**Background**

A consumer-electronics brand sells toys through its own web shop and online marketplaces. Its buyers, aged eight and up, want a four-wheeled Wi-Fi camera rover: a spy toy driven from a phone that sends back live picture and sound. Each one travels alone by parcel. Most returns in this range come from transit damage, broken wheels and worn-out batteries. Volume is 30,000 a year.

**Goals**

- Reach at least 0.35 m/s, climb a 10° ramp and turn round in a passage 300 mm wide.
- Clear carpet edges and cables 10 mm high.
- Let the driver look from 5° below level to 50° above it while the rover stands still.
- Send 640 × 480 video at 20 frames a second or better, with sound, over 20 m in an open room, and show a usable picture in the dark.
- Run 1.2 hours of mixed play per charge, at 7.4 V and an average of 8 W.
- Stop within one second of losing the link.

**Constraints**

- Packed size at most 210 × 210 × 135 mm; up to 220 mm high in use; mass at most 1 kg.
- Withstand a 100 N hand anywhere on top and a 50 N knock on the nose. Drive on after a 0.7 m fall onto a hard floor.
- Dry indoor floors with dust and hair, 5 to 35 °C.
- Charge standing on its wheels from the brand's 9 V adapter, whose right-angle 3.5 × 1.35 mm barrel plug is 9 mm across, 12 mm high and 24 mm long.
- The owner can change battery and wheels with small hand tools. Battery access needs a tool, and its fasteners stay with the cover.
- Meet toy-safety, electric-toy and radio rules.
- The maker is a general toy and appliance firm with moulding, pressing, machining, printing, decorating and electronics assembly, and suppliers of castings, springs, rubber, textiles, motors, cells and packaging.

## Design

**What the floor and the parcel ask**

I take the rover at 0.8 kg, or 7.85 N. A 10° ramp with 6.5 % rolling drag needs 7.85 × (0.174 + 0.065) × 0.0385 / 2 = 0.036 N m per side on 77 mm tyres. Turning on the spot is harder, because the tyres scrub. A 100 N hand right over one wheel puts up to 100 + 2 = 102 N on it.

**Design decisions**

1. **Steer by speed difference.** A steered front axle on a 113 mm wheelbase at 30° lock turns on a radius of 113 / tan 30° = 196 mm, a circle already 390 mm across. Driving the two sides in opposite directions turns the rover in 2 × √(95² + 94²) = 267 mm. It also needs no knuckles or links to break.

2. **Drive all four wheels, with one motor a side.** An undriven front wheel would only be pushed against a carpet edge. Four motors would need four reducers and four bridges. Instead, two 40-tooth idlers run each way from a central gear to the axle gears: 14.5 + 20 + 22 = 56.5 mm, half the wheelbase. One idler moulding serves eight places.

3. **Gear down 98:1.**
   - The 260-size motor gives 1.6 mN m rated and 13,000 rpm free. Stages of 10:33, 12:40, 12:40 and 18:48 give 97.8.
   - Six meshes at 92 % leave 0.0016 × 97.8 × 0.61 = 0.095 N m a side. At 80 % of free speed the rover makes 0.43 m/s.
   - Spinning takes friction × 3.92 N × 56.5 / 94.7 × 0.0385 m, or 0.07 to 0.09 N m for friction of 0.8 to 1. At the 1 kg limit it could reach 0.11, which is a short overload; the motor's heat in long spins is still to be measured.
   - Without one 12:40 stage the side would give only 0.031 N m rated, less than the ramp needs.
   - The bridge chops at 1 A, so a side peaks at 0.27 N m. If one wheel takes all of it, the 18-tooth gear carries about 28 N, or 28 / (4.5 × 0.5 × 0.31) = 40 N/mm². Acetal yields at about 65, and at rated torque the tooth sees only 14.
   - Acetal and nylon alternate through the train, except where two idlers meet.

4. **Let the gearbox be the wheel bearing.** Each 4 mm steel axle runs in two bronze bushes with centres 18 mm apart. Under 102 N at the tyre's middle, 22.8 mm outside the bush, bending is 102 × 22.8 / 6.1 = 381 N/mm², just short of yield at about 400, so whether the axle stays straight must still be tested. That margin is too thin: the stronger axle that the fall calls for must carry this load too. The outer bush takes 102 × 42.8 / 18 = 243 N. Case and cover are long ABS mouldings that may shrink unequally. Only the centre pin therefore ends in a round hole of the cover; the other pins and the dowels run in slots that point at it.

5. **Tilt the camera behind a fixed dome.** A fixed lens can't look up, and an exposed tilting head would take the nose knocks. The carrier sweeps a 26 mm radius, and the dome's inner face lies over 31 mm ahead of the axis. A geared stepper drives it 18:54 at 30° a second with up to 0.08 N m. About 22 g hanging 10 mm off the axis needs only 0.002 N m, so the rest is margin for the lead. Two stops set −10° and +60°. The stepper homes against one, and its gear friction holds the angle.

6. **Put the night light outside the dome.** Infrared lamps behind the dome would mirror into the lens. They sit in the red front lamps instead, either side of a red LED.

7. **Split the body level at 44 mm.** Tub and shell trap the lamps in the seam, and six screws from below leave the top clean. The inner halves of the wheel arches would undercut the shell's mould, so they are four separate liners. The dome carries the sill that closes the nose, because on the tub it would undercut the core.

8. **Prop the roof.** A pillar on each gear cover stands 0.1 mm under the roof housing's flange. Even if one pillar takes the whole 100 N of a hand, its 23 mm² sees about 4 N/mm².

9. **Fold the antenna.** A bought swivel dipole stands clear of motors and battery for range. It folds rearward for packing, from 197 mm high to 119.

10. **Keep the pack low and reachable.** A 7.4 V, 1,500 mAh pack lies between the gearboxes: 11.1 Wh / 8 W = 1.4 h, leaving some reserve over 1.2 h. Washers keep the door's two screws captive. The charge socket is sunk into the floor, with a bed for the plug, which ends 4.5 mm above the ground.

11. **Make wheels replaceable.** A snap button covers one M2.5 screw. Behind it a 7 mm hexagon drives the wheel.

**Making**

- ABS, injection moulded: tub, shell, liners, door, rims, hubs, buttons, gearboxes, antenna seat and camera mounts. Body walls are 2.2 mm, with 1° draft on walls and 0.6° on bosses and bores.
- Polycarbonate, injection moulded: dome, roof housing and lamp lenses. The lenses' pegs are heat-staked over their boards.
- Acetal and nylon, injection moulded: gears and wheel couplers. Each compound gear is one piece.
- Thermoplastic rubber, moulded: hollow tyres, stretched over two bead rings.
- Free-cutting steel, turned, knurled and nickel plated: axles.
- Die-cut foam: battery pad. FR4, soldered: four kinds of board, for control, switches, front lamps and rear lamp.
- Bought: motors, stepper, camera, radio module, microphone, light sensor, antenna, pack, switch, socket, bushes, pins, plugs and screws.

**Leads**

- Motor, lamp, stepper and camera leads end in plugs on the main board. The camera lead leaves near the tilt axis with a loop.
- Clips on the gear cases hold the front lamps' leads.
- The antenna lead is 200 mm long, so the shell can stand beside the tub while it is plugged in.

**Assembly**

1. Fit socket, switch board, microphone, lamps and main board in the tub.
2. Build and grease both gearboxes, press on the couplers, then screw each down on three feet.
3. Build the camera unit, set its five feet in their sockets and screw it down. Plug in the leads.
4. Fit liners, roof housing, dome and antenna to the shell.
5. Press on the antenna plug, close the body and screw it from below.
6. Fit pad, pack and door, then the wheels and buttons.

The owner needs only the last step. The motors and the stepper lie over the main board, so changing that board means lifting out the camera unit and both gearboxes. I accept this for a compact body.

**Check against the brief**

| Target | Verdict |
|---|---|
| Packed size; height in use | Met by the folded rover: 190 × 188 × 119 mm; 197 mm. Its carton, with 8 to 11 mm a side for its wall and padding, is still to be designed and drop-tested |
| Mass | About 0.8 kg estimated; to be weighed |
| Speed, ramp | Met by calculation: 0.43 m/s; 0.036 of 0.095 N m |
| Turning width | Met: 267 mm |
| Ground clearance | Met: 12 mm |
| View | Met: −10° to +60° |
| Video | Camera rated 640 × 480 at 25 frames; rate over the link to be tested |
| Sound, 20 m link, night picture | To be tested |
| 1.2 h at 8 W | To be tested |
| Stop on lost link | Firmware set to 0.5 s; to be tested |
| 100 N on top, 50 N on nose | To be tested |
| 0.7 m fall | Missed in the worst landing |
| Charging on its wheels | Met |
| Battery and wheel access | Met |
| Dust and hair, 5 to 35 °C | To be tested |
| Toy, electrical and radio rules | To be tested |

The fall is the main weakness. The unhardened axle yields at about 400 × 6.1 / 22.8 = 107 N at the wheel, and landing on one wheel exceeds that. Before release the axle and all that holds it, from the gearbox's feet to the wheel hub, must be made strong enough for that landing, and a rover dropped 0.7 m onto each wheel in turn must drive on. The model doesn't have this change yet: it still shows the unhardened 4 mm axle and the present parts that hold it. Two more points stay open. A firm hand can twist the antenna in its seat, which needs a rib that enters the slot in the antenna's foot. And only the greased gear cases are closed against dirt: a run in dust and hair must show whether the tilt gears need a cover and the axles a guard.

design.py (build123d, millimetres) builds the pieces and their assembly, and ends with product, the parts list, where each made piece names the folder of its shop programs. Its other words: bodies: what moves as one, the first standing still; joins: how the copies of a body hold; joints: a tree, each at 0 in the pose drawn; holds_by: the pair that keeps a setting, or hand, or load; stops: copies that meet at the end of a range; couples: gears, screws, belts and cables; rolls: how it runs on the floor; cables: drawn only; order: each copy with the way it comes from, and how far; show: about six seconds of the product at work; along: threaded on before the wire is fixed; yearly: how many are made in a year; spec: the ratings, loads, sizes and flows of such a product; drives: what moves each axis; tools: tool points with their payload. Part 1 of 3:

FILE: design.py
"""Wi-Fi camera rover: four geared wheels, skid steering, a tilting camera under a smoked dome. x forward, y left, z up."""

import math
from functools import cache

from build123d import *


# ---- Stance
TYRE_D, WHEELBASE, TRACK = 77, 113, 152
AXLE_X, AXLE_Z = WHEELBASE / 2, TYRE_D / 2
DRAFT, FINE_DRAFT = 1, 0.6  # walls; bosses, ribs and bores
SHUT_OFF, COVE = 4, 0.8  # the lean of edges along which a mould's halves shut, and the radius of inside corners between walls

# ---- Body
WALL, SEAM_Z, SEAM_GAP, FLOOR_Z = 2.2, 44, 0.2, 12
PLAN = [(85, 0), (85, 13), (85, 26), (84.5, 37), (83.5, 46), (79.5, 55), (71.5, 64.5), (57, 73.5), (37, 78.5), (18, 80), (0, 80.5)]  # a quarter of the seam, before the arches are cut
SHELL_ROWS = [(38, 85.2, 80.7, 0), (44, 85, 80.5, 0), (51, 84.6, 80.2, 0), (58, 83.4, 79.5, 0.3), (65, 81, 78, 1), (71, 77, 75.5, 2), (76, 72, 72, 3),
              (80.5, 65.5, 67, 3.6), (84, 57.5, 60, 4), (86.8, 47.5, 52.5, 4.5), (88.5, 37, 44, 4.5), (89, 25, 33, 4.5), (85.5, 13, 20, 0)]  # height, half length, half width, saddle between the shoulders
TUB_ROWS = [(50, 85.2, 80.7, 0), (44, 85, 80.5, 0), (37, 84.8, 80.2, 0), (30, 84.2, 78.8, 0), (24, 82.6, 75.5, 0), (19, 79, 69.5, 0), (15.3, 72.5, 60.5, 0), (13.3, 65, 51.5, 0), (12.4, 59, 44, 0), (FLOOR_Z, 54, 38, 0)]
SADDLE_Y = 42
SIDE_Y, ARCH_R, ARCH_COVE, ARCH_EDGE = 54.5, 41.3, 4.5, 3.5
NOTCH_PLAY = 0.15  # round the gearboxes' bearing bosses
LINER_X, LINER_ROOF, LINER_GAP = 46, 3.3, 0.1  # the inner halves of the arches would undercut the shell, so they are liners with a fine seam
LINER_KEYS, KEY_RIB, KEY_Z, KEY_SOCKET, KEY_FLOOR = (33, 41), (1.2, 46, 51.35), (57, 66), (1.2, 48.9), 2  # ribs of the shell (thick, from y, to y) in sockets on each liner's back (wall, from y)
BRACES, BRACE_T, RELIEF = [(48, (53, 59), (36, 77.5)), (9.5, (79, 52), (44, 77))], 0.9, (9, 1.2)  # beside the liners and in the flanks
STRINGER_Y, STRINGER_Z, WALL_PAD = 49.8, 72, 3.4
LIP_H, LIP_SET, REBATE_SET = 1.5, 1.2, 1  # the tub's lip and the shell's rebate, from the outer skin
CHANNEL_Y, CHANNEL_END, CHANNEL_BEND, CHANNEL_EDGE, CHIN_X, CHIN_Z, CHIN_BEND = 31.2, -57, -19, 3, 74, 28.3, 46
SKIRT_T, SKIRT = 1.7, [(63.5, 30), (61.5, 63), (56, 72), (46, 76.3), (-70, 76.3), (-70, 30)]  # the channel's wall and its lower edge
GATE_X, GATE_W, GATE_RELIEF = 67, 5, 0.8  # the shell's gates under that wall, and how far the tub's wall is sunk there
GROOVE_W, GROOVE_DEEP, GROOVE_END = 0.8, 0.5, -62.5
FLANK_SCREWS, FLANK_TOP = [(0, 69), (0, -69)], 58
TAIL_SCREWS = [(-78.5, 47.5), (-78.5, -47.5)]
NOSE_SCREWS, NOSE_WELL, NOSE_TUBE = [(75.5, 35.2), (75.5, -35.2)], 4.1, 6.6  # between gearbox, lamp and dome

# ---- Screws in plastic
PILOT, CLEAR, BOSS, WELL, WELL_WALL, SEAT_T = 2.1, 2.9, 5.4, 5.6, 1.4, 2
SMALL_PILOT, SMALL_CLEAR, SMALL_BOSS, EAR_PILOT = 1.6, 2.3, 4.2, 2.3
LEAD_IN = 0.3  # on bores, keys and sockets

# ---- Dome and roof housing: the profile on the centre line, and where it has turned into the side
CREST = [(0, 34), (30, 25), (56, 21), (69, 22.5), (78, 27.5), (82.5, 39), (83.5, 54), (81, 70), (74.5, 84.5), (65, 95.5), (51, 104), (28, 108), (0, 105), (-25, 99), (-43, 91.5), (-53, 84), (-56.5, 74), (-52, 62), (-30, 46)]
FOOT = [(10, 53), (30, 46), (45, 40.5), (52.5, 39.5), (57.5, 42), (60, 48), (60.5, 54.5), (59, 59.5), (56, 64), (50, 67.5), (42, 69.5), (26, 70.5), (6, 70.5), (-8, 70.5), (-16, 70), (-20, 68), (-21.5, 65), (-18.5, 61), (-7, 57)]
DOME_Y, DOME_FULL, DOME_TAPER, DOME_WALL = 30.6, 2.5, 0.0004, 1.8
DOME_JOINT, DOME_GAP = [(37.5, 112), (31, 74)], 0.3
DOME_EDGE = [(48, 73), (60, 67), (64, 56), (64.5, 44), (67, 34), (74, 27.5), (78, 19)]
TAB_Z, TAB_Y, TAB_W, TAB_T, DOME_TABS, ROOF_TABS = 76, 38, 9, 2, [39], [22, -11]
DOME_SEAT_Z = TAB_Z - TAB_T - 0.2  # the screws' heads under the dome's tabs
REST_Y, REST, REST_NOTCH = 6, (69, 77, 28.5), [(72.6, 30), (75, 25), (78, 27.1), (78, 30)]  # ribs behind and under the dome's lower edge
SILL_X, SILL_Y, SILL_TOP, SILL_PLAY = (63, 84), 30.5, 39, 0.4  # the sill between the dome and the tub's chin
SILL_FACES = (1.9, 1.7), (0, 0.5)  # how far its underside and its top lie outside the chin's curve, at the back and at the front
RIDGES, RIDGE_SIZE, RIDGE_H = [29, 20], (3.5, 28), 0.7
TONGUE_X, TONGUE_W, TONGUE_CORNER, TONGUE_Z = 41, 26, 3, 98  # the roof housing reaches into the dome at the crest
PANE_Y, PANE_Z, PANE_BEND, PANE_LINE = 22.5, 34, 52, (0.7, 0.3)  # the fine line round the dome's optical pane: wide, deep
ROOF_FLANGE, ROOF_PROP, ROOF_PROP_SIZE, ROOF_PLAY = (-17, 30), 24, (8, 1.4, 28), 0.1  # and a pillar of each gear cover under it: wide, its rib, the rib's inner edge

# ---- Lamps
LAMP_Y, LAMP_X, LAMP_TOE, LAMP_SIZE, LAMP_PROUD = 43.4, 83.8, 8, (7.2, 18.6), 0.5
BAR_X, BAR_SIZE, BAR_BOW, BAR_LAMPS, BAR_PITCH = -85, (82.4, 6.6), 1100, 7, 11.8
LAMP_LAND, BAR_LAND, LENS_WALL, LENS_FLANGE, LENS_PLAY = 3.7, 3.4, 1.2, 1.2, 0.15  # flat lands behind the skin
LAMP_BOARD, BAR_BOARD, BAR_APRON, THIN_BOARD = (9.6, 24), (84, 13), 4, 1
PEG, PEG_HOLE, PEG_HEAD, LAMP_PEGS, BAR_PEGS = 1.55, 1.8, (2.7, 0.5), [(0, 10), (0, -10)], [(29.5, 4.5), (-29.5, -4.5)]
LAMP_PITCH, LAMP_WIRES, BAR_WIRES, LAMP_LINES, LAMP_LINE = 5, (0, 2.5), (7, -8.3), (-3, 3), (0.6, 0.3)
BACK_PLAY, BACK_T, LAMP_BACKS, LAMP_BACK_Z, BAR_BACKS, BAR_BACK_L = 0.2, 1.3, (-3, 3), 49.5, (24, -24), 9  # what tub and shell put behind the lamp boards

# ---- Antenna
MAST = (0, -50.5)
MAST_HINGE_Z, MAST_L, MAST_TIP, MAST_D, MAST_SOCKET, MAST_SOCKET_L = 113.5, 83.5, 8, 10, 9.2, 8.7
MAST_TAPER, MAST_RINGS, MAST_TONGUE, MAST_KNUCKLE = (14, 36), (8.5, 10.5), 4, 4.6
MAST_COLLAR = (11.4, 4.5)
CRUSH_RIBS, CRUSH_D, CRUSH_BORE = 4, 1.2, 8.99  # they grip the antenna's stem
SEAT_D, SEAT_STEM, SEAT_FLOOR, SEAT_TOP, SEAT_RIM_Z, SEAT_LEAN = 17.4, 12.4, 83.4, 85, 87.2, 13

# ---- Wheel; z along the axle, outward, from the tyre's middle
TYRE_HALF, TYRE_SHOULDER, TYRE_WALL, TREAD = 17, 7, 2.7, 1.3
BARS, BAR_W, BAR_REACH, BAR_EDGE, LUG_R, LUG_H, LUG_CORNER = 10, 9, (-7.5, -13), 0.7, 30.3, 1, 4  # from each shoulder; where the outer and the inner bars end
BEAD, BEAD_W, BEAD_RING, STRETCH = 14.6, 3, 24.2, 0.6
CAP_R, CAP_WALL, CAP_EDGE, CAP_CROWN, CAP_DISH, BARREL_END = 22.3, 1.8, 14.2, 18, 9.3, -15.3
CAP_UNDERSIDE, CAP_HOLLOW = [(CAP_R - CAP_WALL, CAP_EDGE - 1.2), (CAP_DISH + 0.5, CAP_CROWN - CAP_WALL - 0.1)], 0.5  # the arc under the spokes, from the barrel inward
WINDOWS, WINDOW_IN, WINDOW_OUT, WINDOW_FLOOR = 5, (13.6, 3.8), (23, 7.8), 11.6
BUTTON_D, BUTTON_SEAT, BUTTON_TOP, BUTTON_STEM, BUTTON_GAP = 12.2, 15.6, 17.7, 10.4, 0.6
LEG_W, LEG_T, LEG_L, CATCH_DEEP, BARB = 4, 1.1, 9.7, 7.5, 0.5  # the button's two snap legs
LEG_LAND, PRY_DEEP = 0.7, 0.9  # lands in the well that let the legs in at their catches only, and a trough for a blade under the button's edge
HUB_D, HUB_END, HUB_DISC, HUB_FLOOR, HUB_TOP, HUB_KEY, HUB_SKIRT = 13, -20.5, -14.8, -10, -8.2, 1.3, 10
HEX, COLLAR_D, COLLAR_L, COUPLER_START = 7, 9.6, 3.2, -19.8
WHEEL_TURN = {"right rear": 93, "right front": 90, "left rear": 90, "left front": 90}  # where a window points

# ---- Gearbox; x forward, y up, z outward from the rover's middle
MODULE, TOOTH_PLAY, SHIFT = 0.5, 0.05, 0.3
PINION, FIRST, SECOND, CENTRE, IDLER, AXLE_GEAR = 10, (33, 12), (40, 12), (40, 18), 40, 48  # teeth: wheel, pinion
RATIO = FIRST[0] / PINION * SECOND[0] / FIRST[1] * CENTRE[0] / SECOND[1] * AXLE_GEAR / CENTRE[1]  # 98
FIRST_WAY, MOTOR_WAY, PINION_L, PINION_TIGHT = 165, 160, 5, 0.06
COVER_Z, CASE_Z, CASE_FLOOR, CASE_BACK, CASE_WALL = 33.2, 35.2, 49.2, 51, 1.6
CHAMBER_R, HUMP, HUMP_R = 13.3, (-27.5, 11.2, 36, 64.4), 8
INNER_ROW, MIDDLE_ROW, OUTER_ROW, FACE, WIDE_FACE, END_PLAY, WEB, RIM = 36.2, 40.2, 44.2, 3.5, 4.5, 0.2, 1.5, 1.3
PIN_D, PIN_L, GEAR_BORE, PIN_BOSS = 2, 14, 2.15, 4.4
PIN_SEAT, PIN_TIGHT, HUB_SUNK, DOWEL_D, DOWEL_L = 3.8, 0.02, 1.5, 2.8, 8  # the outer row's hubs are sunk, so that the case holds each pin upright over 3.8
PIN_ROOM, DEEP_SEAT = 0.7, 4.4  # beyond each pin's end in the cover, for ISO 2338 pins of 14 +-0.5; the two upper pins sit deeper in the case, as the cover is thin there
SLOT_PLAY = 0.2  # each way along the slots that take the pins' ends and the dowels
CASE_SCREWS, CASE_DOWELS, CASE_FEET = [(44.5, 11.8), (-44.5, 11.8), (24.5, -11.8), (-24.5, -11.8)], [(44.5, -11.8), (-44.5, -11.8)], (34.5, -34.5)
PAD_Z, FOOT_TOP, APRON = 18.5, 27, (19, 48)  # the apron spreads the feet's load into the cover: lower edge, half length
LUG_Y, LUG_Z, LUG_END, LUG_W, LUG_RIB = 55.2, 26, 59, 11, (1.3, 9)
CLIPS, CLIP_AT, CLIP_GAP = (-17, -8), (45, 68), 1.3
BUSH_BORE, BUSH_D, BUSH_L, BUSH_BOSS = 4, 8, 4, 11.2
AXLE_D, AXLE_FROM, AXLE_TO, AXLE_KNURL, AXLE_THREAD, AXLE_TAP, AXLE_DRILL = 3.96, 31.6, 66, (40.5, 46), 2.5, 5.2, 6.5
TIP_D, TIP_FROM, TIP_KNURL, AXLE_EDGE = 3.7, 58, (59, 65), 0.3
SHOULDER_D, SHOULDER = 5.2, (47.6, CASE_FLOOR - END_PLAY)
MOTOR_D, MOTOR_FLATS, MOTOR_L, MOTOR_CAP, MOTOR_TABS, MOTOR_BOSS, MOTOR_BOSS_H, MOTOR_SHAFT, MOTOR_SHAFT_L = 24.2, 18.3, 26.9, 5, 3, 6.1, 1.6, 2, 10.5  # size 260, flat can
MOTOR_TAB_AT, MOTOR_SHAFT_FLAT = 6.5, 1.5
SLEEVE_L, SLEEVE_WALL, STRAP_SPAN, STRAP_W, STRAP_T = 12, 1.4, 12.8, 9, 2

# ---- Camera; z along the lens, x to the left, y up
TILT_X, TILT_Z, TILT_RANGE = 50, 58, (-10, 60)
CARRIER_R, CARRIER_END_R, CARRIER_HALF, CARRIER_WALL = 20, 17, 20.5, 1.6
HOOD_D, HOOD_Z, LENS_D = 18.5, 22.5, 14
SENSOR_AT, SENSOR_D, SENSOR_Z, SENSOR_SEAT = (11, 13), 10, 19, 12
CAMERA_BOARD, CAMERA_Z, CAMERA_SCREWS = 26, (0.2, 1.4), [(10.5, 0), (-10.5, 0)]
CARRIER_SCREWS, CARRIER_EXIT = [(16.2, -5.8), (-16.2, 5.8)], (-9, 8)
JOURNAL, KEY_D, CHEEK_Y, CHEEK_T, CHEEK_FEET = 4.4, 6.4, 24.6, 2, (46, 60)
TILT_MODULE, SECTOR, TILT_PINION, SECTOR_TEETH, SECTOR_Y, STOP_R, STOP_D = 0.8, 54, 18, (15, 29), 20.8, 14, 3
STEPPER_Y, STEPPER_WAY, SPIGOTS, SPIGOT_H = 13.4, 165, (4.05, 3.7), 0.6  # 1.2 of room for a shaft of 10 +-0.5; the thinner spigot takes the ears' 35 +-0.2
STEPPER_FOOT, FOOT_SOCKET, TIE_SOCKET, TIE_KEY = 11, 2, 2.5, 1.3
TIE_AT, CHEEK_RIBS, CHEEK_RIB, EXIT_W = (51, 32), (45.5, 55.5), (1.3, 2.6), 2
CAN_D, CAN_H, CAN_OFFSET, EAR_PITCH, EAR_W, EAR_T, STEPPER_SHAFT, STEPPER_FLATS, STEPPER_SHAFT_L, STEPPER_FLATS_L, WIRE_BOX = 28, 19, 8, 35, 7, 0.8, 5, 3, 10, 6, (14.6, 17)  # 28BYJ-48
MIC_AT, MIC_BOOT, MIC_L, MIC_PORT = (73.3, 15.4, 22.5), 5.4, 3, 1.2
MIC_SQUEEZE, MIC_WALL, MIC_DUCT = 0.3, 1.3, 3.2  # its pocket

# ---- Battery, switches and boards
PACK, PACK_X, PAD, PAD_CORNER = (68, 37, 18.8), 5, (60, 30, 2), 3
BAY_X, BAY_Y, BAY_TOP, BAY_WALL = 40, 19.3, 34, 1.6
DOOR, DOOR_T, DOOR_SCREWS, DOOR_CUP, DOOR_RIB = (101, 44), 1.8, [(45.5, 0), (-45.5, 0)], 2.4, (74, 1.2, 3.6)
RETAINER = (5, 2.52, 0.4)  # on each door screw: outside, bore, thick
PANEL, PANEL_Z, PANEL_T = (-65.5, -53.5, -12, 18.5), 16, 2
# The adapter's right-angle 3.5 x 1.35 plug (9 across, 12 high, 24 long) lies in this bed, 4.5 above the floor, while the rover stands on its wheels.
JACK_Z, JACK_SEAT, PLUG_BED = 18, 11, -38
PANEL_X = (PANEL[0] + PANEL[1]) / 2
JACK_Y, SWITCH_Y, RESET_Y, JACK_HOLE, RESET_HOLE = -13, 2.5, 14.5, (8.2, 7.5), 4.5
SWITCH_SIZE, SWITCH_LEVER, SWITCH_TRAVEL, SWITCH_PITCH = (12.7, 6.9, 8), (4, 3, 4), 4, 4.7
BOARD_T, BOARD_HOLE = 1.6, 2.9
SWITCH_BOARD, SWITCH_BOARD_Z, SWITCH_SCREWS, SWITCH_WIRES = (-75, -53, -5.5, 21), 26.2, [(-71, -1.5), (-71, 17)], (-72, 7.75)
MAIN_BOARD, MAIN_NOTCH, MAIN_Z = (-68, 26, -29.3, 29.3), (4, 6), 38.5  # notched for the stepper; the radio lies ahead of the motors, open from above
MAIN_SCREWS = [(-64, 25.5), (-64, -25.5), (0, 25.5), (22, -25.5)]
RADIO_AT, RADIO_SIZE = (14, -12), (19.2, 18, 3.2)
RADIO_JACK, COAX_JACK, COAX_PLUG = (RADIO_AT[0] + 7, RADIO_AT[1] - 6), (2, 0.8, 2.1), (3, 1.1, 3.3)  # U.FL: across, and from and to above the board
PLUGS = {"PH2": (2, 2, 5.9, 4.5, 6), "XH3": (3, 2.5, 9.9, 5.8, 7), "XH4": (4, 2.5, 12.4, 5.8, 7), "XH5": (5, 2.5, 14.9, 5.8, 7),
         "MX2": (2, 1.25, 4.3, 3.2, 4.2), "MX3": (3, 1.25, 5.5, 3.2, 4.2), "MX5": (5, 1.25, 8, 3.2, 4.2)}  # JST PH and XH, Molex PicoBlade: ways, pitch, length, width, height
MATED, PLUG_AMPS = {2: 8, 2.5: 9.8, 1.25: 5.7}, {2: 2, 2.5: 3, 1.25: 1}  # by pitch: height with the plug in, rating
SOCKETS = {"battery": ("XH3", -35, 0), "switch": ("XH4", -63.5, 12), "charge": ("PH2", -63.5, -13), "tail": ("MX5", -64, -2), "stepper": ("XH5", -54.5, 0),
           "right motor": ("PH2", -46, -9), "left motor": ("PH2", -46, 9), "right lamp": ("MX3", -54, -25), "left lamp": ("MX3", -54, 25),
           "camera": ("MX5", 0.5, -14), "microphone": ("MX2", 0.5, 18)}

UP = (Align.CENTER, Align.CENTER, Align.MIN)
DOWN = (Align.CENTER, Align.CENTER, Align.MAX)
CUT, KEEP = Mode.SUBTRACT, Mode.INTERSECT


def slope(angle):
    return math.tan(math.radians(angle))


def polar(start, reach, angle):
    return start[0] + reach * math.cos(math.radians(angle)), start[1] + reach * math.sin(math.radians(angle))


def span(a, b, module=MODULE):
    return module * (a + b) / 2


CENTRE_AT = (0, AXLE_Z)
SECOND_AT = polar(CENTRE_AT, span(CENTRE[0], SECOND[1]), 90)
FIRST_AT = polar(SECOND_AT, span(SECOND[0], FIRST[1]), FIRST_WAY)
MOTOR_AT = polar(FIRST_AT, span(FIRST[0], PINION), MOTOR_WAY)
NEAR_IDLER = span(CENTRE[1], IDLER)
FAR_IDLER = NEAR_IDLER + span(IDLER, IDLER)
IDLERS_AT = [(x, AXLE_Z) for x in (-FAR_IDLER, -NEAR_IDLER, NEAR_IDLER, FAR_IDLER)]
AXLES_AT = [(-AXLE_X, AXLE_Z), (AXLE_X, AXLE_Z)]
NEAR_BOSS, FAR_BOSS = MIDDLE_ROW + FACE + END_PLAY, OUTER_ROW + WIDE_FACE - HUB_SUNK + END_PLAY  # the case's thrust faces
PIN_ROWS = [([FIRST_AT, SECOND_AT], NEAR_BOSS, DEEP_SEAT), ([CENTRE_AT, *IDLERS_AT], FAR_BOSS, PIN_SEAT)]
PINS = [(at, boss + seat - PIN_L) for spots, boss, seat in PIN_ROWS for at in spots]  # each with its inner end
CASE_SCREWS_AT, CASE_DOWELS_AT = ([(x, AXLE_Z + v) for x, v in spots] for spots in (CASE_SCREWS, CASE_DOWELS))
STRAP_AT = [(MOTOR_AT[0] + s * STRAP_SPAN, MOTOR_AT[1]) for s in (-1, 1)]
FOOT_Y, CHEEK_MID = CASE_Z - BOSS / 2, CHEEK_Y + CHEEK_T / 2
TILT_AT = (TILT_X, TILT_Z)
STEPPER_AT = polar(TILT_AT, span(SECTOR, TILT_PINION, TILT_MODULE), 180)
CAN_AT = polar(STEPPER_AT, CAN_OFFSET, STEPPER_WAY)
EARS_AT = [polar(CAN_AT, EAR_PITCH / 2, STEPPER_WAY + turn) for turn in (-90, 90)]
SECTOR_EDGES = [(k + half) * 360 / SECTOR for k, half in zip(SECTOR_TEETH, (-0.5, 0.5))]
BOX_PADS = [(x, s * FOOT_Y) for s in (-1, 1) for x in CASE_FEET]
MAIN_OUTLINE = [(MAIN_BOARD[0], MAIN_BOARD[2]), (MAIN_BOARD[1], MAIN_BOARD[2]), (MAIN_BOARD[1], MAIN_NOTCH[1]), MAIN_NOTCH, (MAIN_NOTCH[0], MAIN_BOARD[3]), (MAIN_BOARD[0], MAIN_BOARD[3])]
LUG_SCREWS = [(0, s * LUG_Y) for s in (-1, 1)]
CHEEK_PADS = [(x, s * CHEEK_MID) for s in (-1, 1) for x in CHEEK_FEET] + [(STEPPER_FOOT, CHEEK_MID)]
DOME_SCREWS, ROOF_SCREWS = ([(x, s * TAB_Y) for x in tabs for s in (-1, 1)] for tabs in (DOME_TABS, ROOF_TABS))


# ======== Features that many mouldings share

def posts(spots, d, root, tip, draft=FINE_DRAFT, mode=Mode.ADD):
    """Bosses or cored holes along z: d across at the tip, wider by their draft at the root."""
    high = abs(tip - root)
    with Locations(*[Location((x, y, root), (180 * (tip < root), 0, 0)) for x, y in spots]):
        if draft:
            Cone(d / 2 + high * slope(draft), d / 2, high, align=UP, mode=mode)
        else:
            Cylinder(d / 2, high, align=UP, mode=mode)


def holes(spots, d, start, end):
    posts(spots, d, start, end, 0, CUT)


def pilots(spots, d, mouth, floor, mode=CUT):
    """Holes for thread-forming screws, d across at the mouth and drafted."""
    posts(spots, d - 2 * abs(floor - mouth) * slope(FINE_DRAFT), mouth, floor, mode=mode)


def lead_ins(spots, d, mouth, way, size=LEAD_IN):
    """Chamfers at the mouths of holes that run from there along way."""
    posts(spots, d, mouth, mouth + way * size, 45, CUT)


def bore_edges(part, z):
    """The rim of the bore on the axis, at height z."""
    faces = part.faces().filter_by(Plane.XY).filter_by_position(Axis.Z, z - 0.01, z + 0.01)
    return min((wire for face in faces for wire in face.inner_wires()), key=lambda wire: wire.length).edges()


def round_last(part, z, radius=COVE):
    """Rounds the edges that the last feature left at height z."""
    fillet(part.edges(Select.LAST).filter_by(lambda edge: all(abs((edge @ t).Z - z) < 0.01 for t in (0, 0.5, 1))), radius)


def block(x0, x1, y0, y1, root, tip, corner=0, draft=FINE_DRAFT, mode=Mode.ADD, on=Plane.XY):
    """A rib, pad or pocket along z: the sizes hold at its tip, and it is wider by its draft at the root."""
    grow = abs(tip - root) * slope(draft)
    long, wide = abs(x1 - x0) + 2 * grow, abs(y1 - y0) + 2 * grow
    with BuildSketch() as base:
        RectangleRounded(long, wide, corner + grow) if corner else Rectangle(long, wide)
    solid = extrude(base.sketch, abs(tip - root), taper=draft, mode=Mode.PRIVATE)
    add(on.location * Location(((x0 + x1) / 2, (y0 + y1) / 2, root), (180 * (tip < root), 0, 0)) * solid, mode=mode)


def slab(low, high, mode=KEEP):
    block(-120, 120, -120, 120, low, high, draft=0, mode=mode)


@cache
def across(outline, half):
    """A side profile (x, z), drawn across the rover."""
    with BuildPart() as prism:
        with BuildSketch(Plane.XZ):
            Polygon(*outline, align=None)
        extrude(amount=half, both=True)
    return prism.part


# ======== The sculpted skins

def sunk(rings, depth, middle):
    """The same rings, depth below the surface that they span."""
    unit = lambda a, b: (b - a).normalized() if a != b else Vector()
    out = []
    for i, ring in enumerate(rings):
        before, after = rings[max(i - 1, 0)], rings[min(i + 1, len(rings) - 1)]
        normals = [(unit(ring[j - 1], p) + unit(p, ring[(j + 1) % len(ring)])).cross(unit(before[j], p) + unit(p, after[j])).normalized() for j, p in enumerate(ring)]
        out.append([p - n * depth * math.copysign(1, n.dot(p - middle)) for p, n in zip(ring, normals)])
    return out


def lofted(rings):
    marks = list(range(len(rings[0]) + 1))
    return Solid.make_loft([Wire([Edge.make_spline(ring, periodic=True, parameters=marks)]) for ring in rings])


@cache
def skin(upper, depth=0):
    """The upper or lower half of the body before the arches are cut, or the surface depth inside it. It runs a little past the seam."""
    rows, way = (SHELL_ROWS, 1) if upper else (TUB_ROWS, -1)
    half = PLAN + [(-x, y) for x, y in PLAN[-2::-1]]
    plan = half + [(x, -y) for x, y in half[-2:0:-1]]
    saddle = lambda y: math.cos(min(abs(y) / SADDLE_Y, 1) * math.pi / 2) ** 2
    rings = [[Vector(x * a / PLAN[0][0], y * b / PLAN[-1][1], z - dip * saddle(y * b / PLAN[-1][1])) for x, y in plan] for z, a, b, dip in rows]
    if depth:
        rings = sunk(rings, depth, Vector(0, 0, SEAM_Z))
        for k, z in ((0, rows[0][0] - way * depth / 4), (-1, rows[-1][0] - way * depth)):
            rings[k] = [Vector(p.X, p.Y, z) for p in rings[k]]
    return lofted(rings)


@cache
def arch(upper, wall=0, roof=0):
    """The room of the left front wheel: round above the seam, upright below it, leaning in for draft. wall and roof grow it."""
    near, reach = SIDE_Y - wall, ARCH_R + roof - (0 if upper else 0.35)
    start = 0 if upper else 50
    with BuildSketch() as profile:
        Polygon((start, near), (start, near + 42), (-reach - 1.3, near + 42), (-reach + 0.2, near), align=None)
        fillet(profile.vertices().group_by(Axis.Y)[0].sort_by(Axis.X)[0], ARCH_COVE + wall)
    face = profile.sketch.face()
    if upper:
        drum = Solid.revolve(face, 360, Axis.Y).rotate(Axis.Y, -90).translate((AXLE_X, 0, AXLE_Z))
        return drum.rotate(Axis((0, SIDE_Y, SEAM_Z), (1, 0, 0)), DRAFT)
    lean = Vector(slope(DRAFT), slope(DRAFT), 1)
    return Solid.extrude(face.translate(Vector(AXLE_X, 0, SEAM_Z) + lean * 10), lean * -50)


def four(solid):
    pair = [solid, solid.mirror(Plane.YZ)]
    return pair + [one.mirror(Plane.XZ) for one in pair]


def skin_edges(solid):
    face = max(solid.faces().filter_by(GeomType.BSPLINE), key=lambda f: f.area)
    return [e for e in face.edges() if e.bounding_box().size.Z > 0.05 and e.bounding_box().size.Y > 0.05]


@cache
def hull(upper, depth=0):
    """A half of the body with its four wheel arches, their edges rounded."""
    body = skin(upper, depth).cut(*four(arch(upper, depth, depth))).solid()
    return body.fillet(ARCH_EDGE - depth, [e for e in skin_edges(body) if abs(e.center().Y) > SIDE_Y - depth - 2])


def quarter(angle, full):
    """A point of the unit curve between a circle (full = 2) and a square."""
    c, s = math.cos(math.radians(angle)), math.sin(math.radians(angle))
    r = (abs(c) ** full + abs(s) ** full) ** (-1 / full)
    return r * c, r * s


def horseshoe(deep, half, legs, full=DOME_FULL):
    """A U that opens toward +x."""
    bend = [(-deep * c, half * s) for c, s in (quarter(90 * k / 8, full) for k in range(-8, 9))]
    run = [legs * k / 10 for k in range(1, 11)]
    curve = Edge.make_spline([Vector(x, y) for x, y in [(x, -half) for x in run[::-1]] + bend + [(x, half) for x in run]])
    return Wire([curve, Edge.make_line((legs, half), (legs, -half))])


def chin(*sections):
    """The U in which the dome lies in the tub's nose, through sections (x, how much wider all round)."""
    return Solid.make_loft([Plane((x, 0, CHIN_BEND), (0, 0, 1), (1, 0, 0)) * horseshoe(CHIN_BEND - CHIN_Z + e, CHANNEL_Y - 0.35 + e, 30, 2.1) for x, e in sections])


@cache
def channel(upper, grow=0):
    """The way of the dome between the shoulders: sunk from above into the shell, from the front into the tub."""
    if upper:
        return Solid.make_loft([horseshoe(CHANNEL_BEND - CHANNEL_END + grow + e, CHANNEL_Y + grow + e, 130).translate((CHANNEL_BEND, 0, z)) for z, e in ((30, -0.4), (110, 0.6))])
    return chin((CHIN_X, 0), (96, 0.4))


@cache
def channelled(upper):
    body = hull(upper).cut(channel(upper)).solid()
    return body.fillet(CHANNEL_EDGE, [e for e in skin_edges(body) if abs(e.center().Y) < CHANNEL_Y + 1])


@cache
def canopy(depth=0):
    """Dome and roof housing as one body, or the surface depth inside it."""
    narrow = lambda x: 1 - DOME_TAPER * x
    rings = []
    for c, s in (quarter(86 * k / 7, DOME_FULL) for k in range(-7, 8)):
        side = [(f[0] + c * (a[0] - f[0]), f[1] + c * (a[1] - f[1])) for a, f in zip(CREST, FOOT)]
        rings.append([Vector(x, DOME_Y * s * narrow(x), z) for x, z in side])
    if depth:
        rings = sunk(rings, depth, Vector(20, 0, 60))
        for k, way in ((0, -1), (-1, 1)):
            rings[k] = [Vector(p.X, way * (DOME_Y * s * narrow(p.X) - depth), p.Z) for p in rings[k]]
    return lofted(rings)


# ======== Shell, tub and liners

def lamp_plane(side, behind=0):
    """On the skin at the middle of a front lamp: z out, y up."""
    out = Vector(math.cos(math.radians(LAMP_TOE)), side * math.sin(math.radians(LAMP_TOE)))
    return Plane(Vector(LAMP_X, side * LAMP_Y, SEAM_Z) - out * behind, Vector(0, 0, 1).cross(out), out)


def bar_plane(behind=0):
    return Plane((BAR_X + behind, 0, SEAM_Z), (0, -1, 0), (-1, 0, 0))


def level(plane):
    """The same place with z up, x across the lamp and y pointing into the body."""
    return Plane((plane.origin.X, plane.origin.Y, 0), plane.x_dir, (0, 0, 1))


def lamp_seats(way):
    """In the room of the shell (way 1) or the tub (-1): a flat land for each lens flange, and the half of its window."""
    root, tip = SEAM_Z + way * 26, SEAM_Z - way * 8
    for plane, (wide, high), land, half in [(lamp_plane(s), LAMP_SIZE, LAMP_LAND, 14) for s in (-1, 1)] + [(bar_plane(), BAR_SIZE, BAR_LAND, 52)]:
        block(-half, half, -9, land - 0.25, root, tip, mode=CUT, on=level(plane))
        with BuildSketch(plane.offset(-land - 1)) as window:
            SlotOverall(max(wide, high) + 2 * LENS_PLAY, min(wide, high) + 2 * LENS_PLAY, rotation=90 * (high > wide))
            with Locations((0, -way * 2)):
                Rectangle(wide + 2 * LENS_PLAY, 4)
        extrude(window.sketch, land + 4)


def lamp_backs(way):
    """In the same rooms: a wall behind each front lamp, from the channel to the side, and two deep ribs behind the tail lamp. Pointed pads bear on the boards."""
    root, pad = SEAM_Z + way * 33, BACK_T + 0.4
    front, rear = (land + LENS_FLANGE + THIN_BOARD + BACK_PLAY + pad / 2 for land in (LAMP_LAND, BAR_LAND))
    tips = (LAMP_BACK_Z, SEAM_Z + 1) if way > 0 else (SEAM_Z, SEAM_Z)
    for s in (-1, 1):
        block(-10.5, 10.5, front - 0.2, front - 0.2 + BACK_T, root, tips[0], mode=CUT, on=level(lamp_plane(s)))
    for y in BAR_BACKS:
        block(BAR_X + rear, BAR_X + rear + BAR_BACK_L, y - BACK_T / 2, y + BACK_T / 2, root, tips[1], mode=CUT)
    spots = [tuple(lamp_plane(s, front).from_local_coords((x, 0)))[:2] for s in (-1, 1) for x in LAMP_BACKS], [(BAR_X + rear, y) for y in BAR_BACKS]
    for at, tip in zip(spots, tips):
        posts(at, pad, root, tip + way * 1.5, mode=CUT)
        posts(at, pad - 2.8 * slope(15), tip + way * 1.5, tip + way * 0.1, 15, CUT)


@cache
def lip_zone():
    """Where the seam has a lip: round the corners and flanks, not at the lamps."""
    with BuildPart() as zone:
        for s in (-1, 1):
            block(-74, 74, s * 48, s * 90, SEAM_Z - 3, SEAM_Z + 4, draft=0)
    return zone.part


@cache
def rebate():
    with BuildPart() as step:
        add(hull(True, REBATE_SET))
        slab(SEAM_Z - 1, SEAM_Z + LIP_H + SEAM_GAP)
        for s in (-1, 1):
            block(s * 74.3, s * 99, -90, 90, SEAM_Z - 3, SEAM_Z + 4, draft=0, mode=CUT)
        block(-99, 99, -47, 47, SEAM_Z - 3, SEAM_Z + 4, draft=0, mode=CUT)
    return step.part


@cache
def shell_grooves():
    """The styling line: up from each lamp, round behind the roof housing, and down the middle of the tail."""
    with BuildPart() as line:
        for side, mode in ((1, Mode.ADD), (-1, CUT)):
            path = horseshoe(CHANNEL_BEND / 2 - GROOVE_END + side * GROOVE_W / 2, LAMP_Y + side * GROOVE_W / 2, 105 - side, 2.2)
            add(Solid.extrude(Face(path.translate((CHANNEL_BEND / 2, 0, SEAM_Z + 2))), (0, 0, 50)), mode=mode)
        block(-90, GROOVE_END, -GROOVE_W / 2, GROOVE_W / 2, SEAM_Z + 2, SEAM_Z + 52, draft=0)
        add(skin(True, GROOVE_DEEP), mode=CUT)
    return line.part


@cache
def shell_outside():
    with BuildPart() as outside:
        add(channelled(True))
        slab(SEAM_Z + SEAM_GAP, 120)
        add(shell_grooves(), mode=CUT)
        posts([MAST], SEAT_D + 0.2, 95, SEAT_FLOOR, DRAFT, CUT)
        holes([MAST], SEAT_STEM, SEAT_FLOOR, SEAT_FLOOR - 6)
    return outside.part


@cache
def shell_braces(at, foot, neck):
    """Ribs across the shell at +-at, which tie the roof and the channel to the sides. Their lower edge rises from foot to neck, each (y, z)."""
    with BuildPart() as braces:
        for x in (-at, at):
            block(x - BRACE_T / 2, x + BRACE_T / 2, -foot[0] - 0.5, foot[0] + 0.5, 92, foot[1] + 1)
        with BuildSketch(Plane.YZ):
            Polygon((-foot[0], foot[1]), foot, neck, (-neck[0], neck[1]), align=None)
        extrude(amount=2 * at, both=True, mode=CUT)
    return braces.part


@cache
def shell_room():
    """All that is hollow under the shell, with the windows that the liners close."""
    with BuildPart() as skirt:
        add(channel(True, SKIRT_T))
        add(across(tuple(SKIRT), 50), mode=CUT)
    with BuildPart() as room:
        add(skin(True, WALL))
        for sx in (-1, 1):
            for sy in (-1, 1):  # side walls at nose and tail
                block(sx * LINER_X, sx * 100, sy * (SIDE_Y - WALL + 0.2), sy * 100, 95, SEAM_Z - 10, draft=DRAFT, mode=CUT)
        add(skirt.part, mode=CUT)
        for brace in BRACES:
            add(shell_braces(*brace), mode=CUT)
        for sx in (-1, 1):
            for y in (-STRINGER_Y, STRINGER_Y):  # stringers carry the roof past the liners' windows, from brace to brace
                block(sx * BRACES[1][0], sx * BRACES[0][0], y - BRACE_T / 2, y + BRACE_T / 2, 92, STRINGER_Z, mode=CUT)
        thick, start, end = KEY_RIB
        with Locations(*[(sx * x, sy * (start + end) / 2) for x in LINER_KEYS for sx in (-1, 1) for sy in (-1, 1)]):
            block(-thick / 2, thick / 2, (start - end) / 2, (end - start) / 2, 92, KEY_Z[0], mode=CUT)
        lamp_seats(1)
        lamp_backs(1)
        posts(NOSE_SCREWS, SMALL_BOSS, 75, SEAM_Z + SEAM_GAP - 1, mode=CUT)
        for x, y in NOSE_SCREWS:  # each tied to the channel's wall
            block(x - 1.2, x + 1.2, y, math.copysign(CHANNEL_Y + 1, y), 75, SEAM_Z - 1, mode=CUT)
        pilots(NOSE_SCREWS, SMALL_PILOT, SEAM_Z - 1.5, SEAM_Z + 11, Mode.ADD)
        posts([MAST], SEAT_D + 3, 92, SEAT_FLOOR - 1.8, DRAFT, CUT)
        posts([MAST], SEAT_STEM + 3, SEAT_FLOOR, SEAT_FLOOR - 4, DRAFT, CUT)
        posts(DOME_SCREWS + ROOF_SCREWS, BOSS, 90, TAB_Z, mode=CUT)
        posts(FLANK_SCREWS, BOSS, 85, FLANK_TOP, mode=CUT)
        posts(TAIL_SCREWS, BOSS, 75, SEAM_Z + SEAM_GAP - 1, mode=CUT)
        for x, y in TAIL_SCREWS:  # each tied to its corner
            block(x - 7, x, y, y + math.copysign(7, y), 75, SEAM_Z - 1, mode=CUT)
        pilots(DOME_SCREWS + ROOF_SCREWS, PILOT, TAB_Z - 0.5, TAB_Z + 7.6, Mode.ADD)
        pilots(FLANK_SCREWS, PILOT, FLANK_TOP - 0.5, FLANK_TOP + 16, Mode.ADD)
        pilots(TAIL_SCREWS, PILOT, SEAM_Z - 1.5, SEAM_Z + 15, Mode.ADD)
        add(rebate())
        for x in (-AXLE_X, AXLE_X):  # the rim stands clear of the gearboxes' bearing bosses
            block(x - RELIEF[0] / 2, x + RELIEF[0] / 2, -SIDE_Y - 2, SIDE_Y + 2, SEAM_Z - 3, SEAM_Z + RELIEF[1])
    return room.part


def make_upper_shell():
    with BuildPart() as shell:
        add(shell_outside())
        add(shell_room(), mode=CUT)
    return shell.part


@cache
def tub_outside():
    with BuildPart() as lip:
        add(hull(False, LIP_SET))
        slab(SEAM_Z - 1, SEAM_Z + LIP_H)
        add(lip_zone(), mode=KEEP)
    with BuildPart() as grooves:
        for s in (-1, 1):
            block(58, 90, s * LAMP_Y - GROOVE_W / 2, s * LAMP_Y + GROOVE_W / 2, FLOOR_Z - 1, SEAM_Z - 4, draft=0)
        add(skin(False, GROOVE_DEEP), mode=CUT)
    with BuildPart() as outside:
        add(channelled(False))
        slab(0, SEAM_Z)
        add(lip.part)
        add(grooves.part, mode=CUT)
        posts(FLANK_SCREWS, WELL + 6, SEAM_Z - 1, FLANK_TOP, 0)
        posts(TAIL_SCREWS, BOSS, SEAM_Z - 1, SEAM_Z + SEAM_GAP, 0)  # pads that meet the shell's bosses across the seam's gap
        posts(NOSE_SCREWS, SMALL_BOSS, SEAM_Z - 1, SEAM_Z + SEAM_GAP, 0)
        for x in (-BRACES[0][0], BRACES[0][0]):  # and pads on the lip, on which its side walls stand
            for s in (-1, 1):
                block(x - WALL_PAD / 2, x + WALL_PAD / 2, s * (SIDE_Y - WALL - 0.5), s * (SIDE_Y - LIP_SET - 0.1), SEAM_Z + 1, SEAM_Z + LIP_H + SEAM_GAP, draft=0)
    return outside.part


@cache
def dome_rests():
    back, front, top = REST
    with BuildPart() as rests:
        for y in (-REST_Y, REST_Y):
            block(back, front, y - 0.7, y + 0.7, FLOOR_Z - 1, top)
        add(across(tuple(REST_NOTCH), 2 * REST_Y), mode=CUT)
    return rests.part


@cache
def tub_room():
    """The hollow of the tub, less all that stands in it."""
    floor = FLOOR_Z - 1
    with BuildPart() as room:
        add(hull(False, WALL))
        posts(FLANK_SCREWS, WELL + 7, SEAM_Z - 2, FLANK_TOP + 1, 0)
        lamp_seats(-1)
        for s in (-1, 1):
            block(SKIRT[0][0], 90, s * (CHANNEL_Y + 0.1), s * (CHANNEL_Y + 1.35), floor, SEAM_Z + 8, mode=CUT)  # the channel's walls
            block(SKIRT[0][0] - 1, GATE_X + GATE_W / 2 + 1, s * (CHANNEL_Y - 1), s * (CHANNEL_Y + 2), SEAM_Z + 1, SEAM_Z - GATE_RELIEF)
        lamp_backs(-1)
        posts(NOSE_SCREWS, NOSE_TUBE, floor, SEAM_Z + 8, mode=CUT)
        block(-BAY_X - BAY_WALL, BAY_X + BAY_WALL, -BAY_Y - BAY_WALL, BAY_Y + BAY_WALL, floor, BAY_TOP + BAY_WALL, 3.6, mode=CUT)
        block(-DOOR[0] / 2 - 1.4, DOOR[0] / 2 + 1.4, -DOOR[1] / 2 - 1.4, DOOR[1] / 2 + 1.4, floor, FLOOR_Z + DOOR_T + BAY_WALL, 5.5, mode=CUT)
        posts(DOOR_SCREWS, 11, floor, FLOOR_Z + DOOR_T + DOOR_CUP + BAY_WALL, mode=CUT)
        posts(DOOR_SCREWS, BOSS, floor, FLOOR_Z + 13.5, mode=CUT)
        block(PANEL[0] - 1.6, PANEL[1] + 1.6, PANEL[2], PANEL[3] + 1.6, floor, PANEL_Z + PANEL_T, 3.6, mode=CUT)
        block(PANEL[0] - 1.6, PANEL[1] + 1.6, PLUG_BED - 1.6, JACK_Y + JACK_SEAT / 2 + 1.6, floor, JACK_Z + PANEL_T, 3.6, mode=CUT)
        posts(BOX_PADS, WELL + 2 * WELL_WALL, floor, PAD_Z, mode=CUT)
        posts(CHEEK_PADS, WELL + 2 * WELL_WALL, floor, PAD_Z + FOOT_SOCKET, mode=CUT)
        block(STEPPER_FOOT - 2, STEPPER_FOOT + 2, BAY_Y + 1, CHEEK_MID, floor, PAD_Z + FOOT_SOCKET, mode=CUT)
        posts(CHEEK_PADS, BOSS + 0.15, PAD_Z + FOOT_SOCKET + 0.5, PAD_Z)  # sockets that locate the tilt unit's feet
        posts(CHEEK_PADS, BOSS + 0.15, PAD_Z + FOOT_SOCKET + 0.1, PAD_Z + FOOT_SOCKET - 0.8, 25)
        posts(FLANK_SCREWS, WELL + 2 * WELL_WALL, floor, FLANK_TOP + 2, mode=CUT)
        posts(TAIL_SCREWS, WELL + 2 * WELL_WALL, floor, SEAM_Z + 8, mode=CUT)
        for x, y in TAIL_SCREWS:
            block(x - 7, x, y, y + math.copysign(7, y), floor, SEAM_Z + 8, mode=CUT)
        posts(LUG_SCREWS, BOSS, floor, LUG_Z, mode=CUT)
        for (x, inner), (_, outer) in zip(sorted(LUG_SCREWS), sorted(FLANK_SCREWS)):  # each tied to a shell screw's tube
            block(x - 0.6, x + 0.6, inner, outer, floor, LUG_Z - 1, mode=CUT)
        pilots(LUG_SCREWS, PILOT, LUG_Z + 0.5, LUG_Z - 9, Mode.ADD)
        add(dome_rests(), mode=CUT)
        posts(MAIN_SCREWS, BOSS, floor, MAIN_Z, mode=CUT)
        posts(SWITCH_SCREWS, BOSS, floor, SWITCH_BOARD_Z, mode=CUT)
        pilots(MAIN_SCREWS, PILOT, MAIN_Z + 0.5, MAIN_Z - 8, Mode.ADD)
        pilots(SWITCH_SCREWS, PILOT, SWITCH_BOARD_Z + 0.5, SWITCH_BOARD_Z - 8, Mode.ADD)
        x, y, z = MIC_AT
        face, half = x + MIC_L - MIC_SQUEEZE, MIC_BOOT / 2 + MIC_WALL  # the microphone's boot is squeezed against the mouth of a duct that runs to the port
        block(x - MIC_WALL, face + MIC_WALL, y - half, y + half, floor, z + MIC_BOOT / 2 + 0.3, mode=CUT)
        block(face, 90, y - MIC_DUCT / 2, y + MIC_DUCT / 2, floor, z + MIC_DUCT / 2, mode=CUT)
        for wide, start, long in ((MIC_BOOT + 0.06, x, face - x), (2, x - MIC_WALL - 1, MIC_WALL + 1.5)):  # its pocket, and a slot for its lead
            with BuildSketch(Plane.YZ.offset(start)) as cradle:
                with Locations((y, z + 2)):
                    SlotCenterToCenter(4, wide, rotation=90)
            extrude(cradle.sketch, long)
        for x in (-AXLE_X, AXLE_X):  # the gearboxes' bearing bosses lie in these notches
            with BuildSketch(Plane.XZ) as notch:
                with Locations((x, AXLE_Z)):
                    Circle(BUSH_BOSS / 2 + NOTCH_PLAY)
                    foot = polar((0, 0), BUSH_BOSS / 2 + NOTCH_PLAY, -SHUT_OFF)
                    edge = [foot, polar(foot, BUSH_BOSS, 90 - SHUT_OFF)]
                    Polygon(*edge, *[(-u, v) for u, v in edge[::-1]], align=None)
            extrude(notch.sketch, SIDE_Y + 1, both=True)
    return room.part


@cache
def tub_pockets():
    """What opens downward: battery bay, switch panel, screw wells."""
    below = FLOOR_Z - 1
    with BuildPart() as pockets:
        block(-BAY_X, BAY_X, -BAY_Y, BAY_Y, below, BAY_TOP, 2)
        for s in (-1, 1):  # stops behind the pack leave room for its plug
            back = PACK_X - PACK[0] / 2 - 0.4
            block(back - 1.2, back, s * 9, s * (BAY_Y + 1), BAY_TOP + 1, FLOOR_Z + DOOR_T + DOOR_RIB[2] + 0.8, mode=CUT)
        block(-DOOR[0] / 2 - 0.2, DOOR[0] / 2 + 0.2, -DOOR[1] / 2 - 0.2, DOOR[1] / 2 + 0.2, below, FLOOR_Z + DOOR_T, 4.2)
        posts(DOOR_SCREWS, 8.2, below, FLOOR_Z + DOOR_T + DOOR_CUP)
        pilots(DOOR_SCREWS, PILOT, FLOOR_Z + DOOR_T + DOOR_CUP - 0.5, FLOOR_Z + 12, Mode.ADD)
        _, x, y = SOCKETS["battery"]
        block(x - 3.6, x + 3.6, y - 5.8, y + 5.8, BAY_TOP - 1, BAY_TOP + BAY_WALL + 0.5, 1)
        block(*PANEL, below, PANEL_Z, 2)
        block(*PANEL[:2], PLUG_BED, JACK_Y + JACK_SEAT / 2, below, JACK_Z, 2)
        top = PANEL_Z + PANEL_T + 0.1
        with BuildSketch(Plane.XY.offset(JACK_Z - 1)) as jack:  # for an M8 panel socket with two flats
            with Locations((PANEL_X, JACK_Y)):
                Circle(JACK_HOLE[0] / 2)
                Rectangle(*JACK_HOLE, mode=KEEP)
        extrude(jack.sketch, top - PANEL_Z + 1)
        posts([(PANEL_X, RESET_Y)], RESET_HOLE, PANEL_Z - 1, top, 0)  # the reset button's own plunger stands in it, 0.7 sunk
        half = (SWITCH_LEVER[0] + SWITCH_TRAVEL + 1) / 2
        block(PANEL_X - 2, PANEL_X + 2, SWITCH_Y - half, SWITCH_Y + half, PANEL_Z - 1, top, 0.5)
        for spots, top in ((BOX_PADS + CHEEK_PADS, PAD_Z), (FLANK_SCREWS, FLANK_TOP), (TAIL_SCREWS, SEAM_Z)):
            posts(spots, WELL, below, top - SEAT_T)
            posts(spots, CLEAR, top - SEAT_T - 1, top + 0.5, 0)
        posts(NOSE_SCREWS, NOSE_WELL, below, SEAM_Z - SEAT_T)
        posts(NOSE_SCREWS, SMALL_CLEAR, SEAM_Z - SEAT_T - 1, SEAM_Z + 0.5, 0)
        posts(MAIN_SCREWS, 2.8, below, MAIN_Z - 9.5)
    return pockets.part


@cache
def mic_port():
    with BuildPart(Plane.YZ) as port:
        with Locations((*MIC_AT[1:], MIC_AT[0] + MIC_L - MIC_SQUEEZE)):
            Cylinder(MIC_PORT / 2, 15, align=UP)
    return port.part


def make_lower_tub():
    with BuildPart() as tub:
        add(tub_outside())
        add(tub_room(), mode=CUT)
        add(tub_pockets(), mode=CUT)
        add(mic_port(), mode=CUT)
    return tub.part


@cache
def liner_face():
    """The body behind the left front wheel, as far as the liner reaches."""
    with BuildPart() as body:
        add(hull(True))
        with BuildSketch(Plane.XZ.offset(-90)):
            Polygon((0, SEAM_Z + 0.55), (LINER_X - 1.4, SEAM_Z + 0.55), (LINER_X - 1.4 - 0.9, 95), (0, 95), align=None)
        with BuildSketch(Plane.XZ.offset(-48)):
            Polygon((0, SEAM_Z + 0.05), (LINER_X - 0.35, SEAM_Z + 0.05), (LINER_X - 0.35 - 0.9, 95), (0, 95), align=None)
        loft(ruled=True, mode=KEEP)
    return body.part


@cache
def liner_back():
    with BuildPart() as back:
        add(arch(True, WALL, LINER_ROOF))
        add(rebate(), mode=CUT)
    return back.part


@cache
def liner_sockets():
    """Two sockets on the liner's hidden back, open upward. They slide onto the shell's ribs until these bottom, and are the only faces that are cemented."""
    (wall, start), (low, high), half = KEY_SOCKET, KEY_Z, KEY_RIB[0] / 2 + 0.12
    with BuildPart() as sockets:
        with BuildSketch(Plane.XZ.offset(-start)) as section:
            with Locations(*[(x, 0) for x in LINER_KEYS]):
                side = [(half, low - 0.05), (half, high - 1.5), (half + LEAD_IN, high), (half + wall, high), (half + wall, low - KEY_FLOOR)]
                Polygon(*side[::-1], *[(-x, z) for x, z in side], align=None)
        extrude(section.sketch, SIDE_Y - WALL + 0.5 - start, dir=(0, 1, 0), taper=-FINE_DRAFT)
    return sockets.part


@cache
def make_arch_liner():
    with BuildPart() as liner:
        add(liner_face())
        add(liner_back(), mode=KEEP)
        add(skin(True, WALL + LINER_GAP), mode=KEEP)
        add(liner_sockets())
    return liner.part


def make_arch_liner_mirrored():
    with BuildPart() as liner:
        add(mirror(make_arch_liner(), Plane.YZ, mode=Mode.PRIVATE))
    return liner.part

# ======== Dome, roof housing, lenses, antenna seat

def tongue(grow):
    with BuildPart() as prism:
        block(TONGUE_X - 14, TONGUE_X + grow, -TONGUE_W / 2 - grow, TONGUE_W / 2 + grow, DOME_JOINT[0][1], TONGUE_Z, TONGUE_CORNER + grow, 3)
    return prism.part


@cache
def dome_bounds():
    with BuildPart() as bounds:
        add(across((*DOME_JOINT, *DOME_EDGE, (100, DOME_EDGE[-1][1]), (100, DOME_JOINT[0][1])), 60))
        add(tongue(DOME_GAP), mode=CUT)
        for x, y in DOME_SCREWS:  # level seats for the screws' heads in the tabs' leaning undersides
            block(y - WELL / 2, y + WELL / 2, DOME_SEAT_Z - TAB_T, DOME_SEAT_Z, DOME_JOINT[1][0] - 1, x + TAB_W / 2 + 0.2, mode=CUT, on=Plane.YZ)
    return bounds.part


@cache
def roof_bounds():
    (x1, z1), (x0, z0) = DOME_JOINT
    return across(((x0 - DOME_GAP, z0), (x1 - DOME_GAP, z1), (-70, z1), (-70, z0)), 60) + tongue(0)


@cache
def pane_line():
    wide, deep = PANE_LINE
    with BuildPart() as line:
        for side, mode in ((1, Mode.ADD), (-1, CUT)):
            path = horseshoe(PANE_BEND - PANE_Z + side * wide / 2, PANE_Y + side * wide / 2, 62 - side, 2.1)
            add(Solid.extrude(Face(Plane((DOME_JOINT[1][0] - 1, 0, PANE_BEND), (0, 0, 1), (1, 0, 0)) * path), (60, 0, 0)), mode=mode)
        add(across(((0, 80), (55, 80), (70, 40), (70, 0), (0, 0)), 40), mode=CUT)  # on the front only
        add(canopy(deep), mode=CUT)
    return line.part


@cache
def dome_sill():
    """It carries the chin's curve back to the dome, and so shuts the nose. On the tub it would undercut the core, so it is the dome's"""
    with BuildPart() as sill:
        for grows, mode in zip(SILL_FACES, (Mode.ADD, CUT)):
            add(chin(*zip(SILL_X, grows)), mode=mode)
        block(-SILL_Y, SILL_Y, FLOOR_Z, SILL_TOP, *SILL_X, mode=KEEP, on=Plane.YZ)
        add(skin(False, WALL + SILL_PLAY), mode=KEEP)
        for s in (-1, 1):  # its corners clear the lands behind the lamps
            block(-15, 15, -9, LAMP_LAND - 0.25 + SILL_PLAY, FLOOR_Z, SEAM_Z + 8, mode=CUT, on=level(lamp_plane(s)))
    return sill.part


@cache
def dome_outside():
    with BuildPart() as outside:
        add(canopy())
        add(dome_sill())
        add(pane_line(), mode=CUT)
        block(-TAB_Y - TAB_W / 2, TAB_Y + TAB_W / 2, TAB_Z - 5, TAB_Z - 0.05, DOME_JOINT[1][0] - 2, DOME_TABS[0] + TAB_W / 2, on=Plane.YZ)
    return outside.part


def make_dome():
    with BuildPart() as dome:
        add(dome_outside())
        add(canopy(DOME_WALL), mode=CUT)
        add(dome_bounds(), mode=KEEP)
        holes(DOME_SCREWS, CLEAR, TAB_Z - 4, TAB_Z + 1)
    return dome.part


@cache
def roof_outside():
    with BuildPart() as ridges:
        with BuildSketch(Plane.XY.offset(TAB_Z + 20)):
            with Locations(*[(x, 0) for x in RIDGES]):
                SlotOverall(RIDGE_SIZE[1], RIDGE_SIZE[0], rotation=90)
        extrude(amount=20)
        add(canopy(-RIDGE_H), mode=KEEP)
    with BuildPart() as outside:
        add(canopy())
        add(ridges.part)
        block(*ROOF_FLANGE, -TAB_Y - TAB_W / 2, TAB_Y + TAB_W / 2, TAB_Z - TAB_T - 1, TAB_Z, 2)
        fillet(outside.edges(Select.LAST).filter_by(GeomType.BSPLINE).filter_by_position(Axis.Z, TAB_Z - 0.01, TAB_Z + 0.01).sort_by(SortBy.LENGTH)[-2:], DOME_WALL / 2)  # the flanges' roots
        holes(ROOF_SCREWS, CLEAR, TAB_Z - 4, TAB_Z + 1)
    return outside.part


def make_roof_housing():
    with BuildPart() as roof:
        add(roof_outside())
        add(canopy(DOME_WALL), mode=CUT)
        add(roof_bounds(), mode=KEEP)
    return roof.part


def pegs(spots, staked):
    """They pass through a lamp board, and are melted down to a head behind it."""
    (head, high), back = PEG_HEAD, -LENS_FLANGE - THIN_BOARD
    posts(spots, PEG, -LENS_FLANGE, back, 0)
    posts(spots, head if staked else PEG, back, back - high * (1 if staked else (head / PEG) ** 2), 0)


def make_front_lens(staked=True):
    """z = 0 is the flange's front."""
    wide, high = LAMP_SIZE
    with BuildPart() as lens:
        with BuildSketch():
            SlotOverall(high, wide, rotation=90)
        extrude(amount=LAMP_LAND + LAMP_PROUD, taper=DRAFT)
        fillet(lens.edges().group_by(Axis.Z)[-1], 1.4)
        for y in LAMP_LINES:  # they part its face into three
            block(-wide, wide, y - LAMP_LINE[0] / 2, y + LAMP_LINE[0] / 2, LAMP_LAND + LAMP_PROUD + 0.1, LAMP_LAND + LAMP_PROUD - LAMP_LINE[1], draft=10, mode=CUT)
        with BuildSketch():
            RectangleRounded(*LAMP_BOARD, 3)
        extrude(amount=-LENS_FLANGE)
        with BuildSketch(Plane.XY.offset(-LENS_FLANGE)):
            SlotOverall(high - 2 * LENS_WALL, wide - 2 * LENS_WALL, rotation=90)
        extrude(amount=LENS_FLANGE + LAMP_LAND + LAMP_PROUD - 1.5, taper=DRAFT, mode=CUT)
        pegs(LAMP_PEGS, staked)
    return lens.part


def make_rear_lens(staked=True):
    wide, high = BAR_SIZE
    front = BAR_LAND + 0.2
    with BuildPart() as lens:
        with BuildSketch():
            SlotOverall(wide, high)
        extrude(amount=front + 1, taper=DRAFT)
        with Locations(Location((0, 0, front - BAR_BOW), (90, 0, 0))):
            Cylinder(BAR_BOW, 2 * high, rotation=(0, 0, -90), mode=KEEP)  # bowed like the tail
        with BuildSketch():
            RectangleRounded(*BAR_BOARD, 2)
        extrude(amount=-LENS_FLANGE)
        with BuildSketch(Plane.XY.offset(-LENS_FLANGE)):
            SlotOverall(wide - 2 * LENS_WALL, high - 2 * LENS_WALL)
        extrude(amount=LENS_FLANGE + front - 2, taper=DRAFT, mode=CUT)
        pegs(BAR_PEGS, staked)
    return lens.part


def make_antenna_seat():
    """z = 0 is its shoulder; the bore is the antenna's socket, 9.2 by 8.7."""
    top = SEAT_TOP - SEAT_FLOOR
    with BuildPart() as seat:
        posts([(0, 0)], SEAT_D - 0.2, 0, 8, DRAFT)
        posts([(0, 0)], SEAT_D - 2.4, 8, top, DRAFT, CUT)
        split(bisect_by=Plane((0, 0, SEAT_RIM_Z - SEAT_FLOOR)).rotated((SEAT_LEAN, 0, 0)), keep=Keep.BOTTOM)
        posts([(0, 0)], SEAT_STEM - 0.2, 0, -3, 0)
        posts([(0, 0)], SEAT_STEM - 0.6, -3, top - MAST_SOCKET_L, 2)
        posts([(0, 0)], MAST_SOCKET - 0.09, top - MAST_SOCKET_L, top, mode=CUT)
        ribs = [polar((0, 0), (CRUSH_BORE + CRUSH_D) / 2, (k + 0.5) * 360 / CRUSH_RIBS) for k in range(CRUSH_RIBS)]
        posts(ribs, CRUSH_D, top - MAST_SOCKET_L, top - 1, 0)
        posts(ribs, CRUSH_D - 2 * slope(12), top - 1, top, 12)
    return seat.part


# ======== Wheel

def tyre_section(radius, half, shoulder, bead):
    """The tyre's section in the XZ plane, from bead to bead."""
    bore, turn = CAP_R - STRETCH, radius - shoulder
    with BuildSketch(Plane.XZ) as section:
        with BuildLine():
            for s in (1, -1):
                TangentArc((turn, s * half), (bore, s * bead), tangent=(-1, 0))
                TangentArc((turn, s * half), (radius, s * (half - shoulder)), tangent=(1, 0))
            Line((radius, half - shoulder), (radius, shoulder - half))
            Line((bore, bead), (bore, -bead))
        make_face()
    return section.sketch


def tyre_bar(reach):
    """The outline of a tread bar: a lug on the side wall at +z that runs over the shoulder and ends round at reach."""
    with BuildPart() as bar:
        with BuildSketch(Plane.YZ.offset(LUG_R - 1)):
            with Locations((0, reach + 20)):
                SlotOverall(40, BAR_W, rotation=90)
        extrude(amount=12)
        with BuildSketch():
            with Locations((LUG_R + 10, 0)):
                RectangleRounded(20, BAR_W, LUG_CORNER)
        extrude(amount=25, both=True, mode=KEEP)
    return bar.part


@cache
def tyre_outside():
    outer, inner = tyre_bar(BAR_REACH[0]), tyre_bar(BAR_REACH[1]).rotate(Axis.X, 180).rotate(Axis.Z, 180 / BARS)
    with BuildPart() as outside:
        with PolarLocations(0, BARS):
            add(outer)
            add(inner)
        revolve(tyre_section(TYRE_D / 2, TYRE_HALF + LUG_H, TYRE_SHOULDER + 0.4, BEAD + LUG_H).rotate(Axis.Z, 9), Axis.Z, mode=KEEP)
        crowns = outside.faces().filter_by(lambda f: f.geom_type == GeomType.TORUS or f.radius and f.radius > LUG_R)
        rims = [edge for face in crowns for edge in face.edges()]
        fillet([edge for edge in rims if rims.count(edge) == 1], BAR_EDGE)
        revolve(tyre_section(TYRE_D / 2 - TREAD, TYRE_HALF, TYRE_SHOULDER, BEAD).rotate(Axis.Z, 9), Axis.Z)
    return outside.part


@cache
def tyre_room():
    with BuildPart() as room:
        revolve(tyre_section(TYRE_D / 2 - TREAD - TYRE_WALL, TYRE_HALF - TYRE_WALL, TYRE_SHOULDER - TYRE_WALL, BEAD - BEAD_W).rotate(Axis.Z, 9), Axis.Z)
    return room.part


def make_tyre():
    with BuildPart() as tyre:
        add(tyre_outside())
        add(tyre_room(), mode=CUT)
    return tyre.part
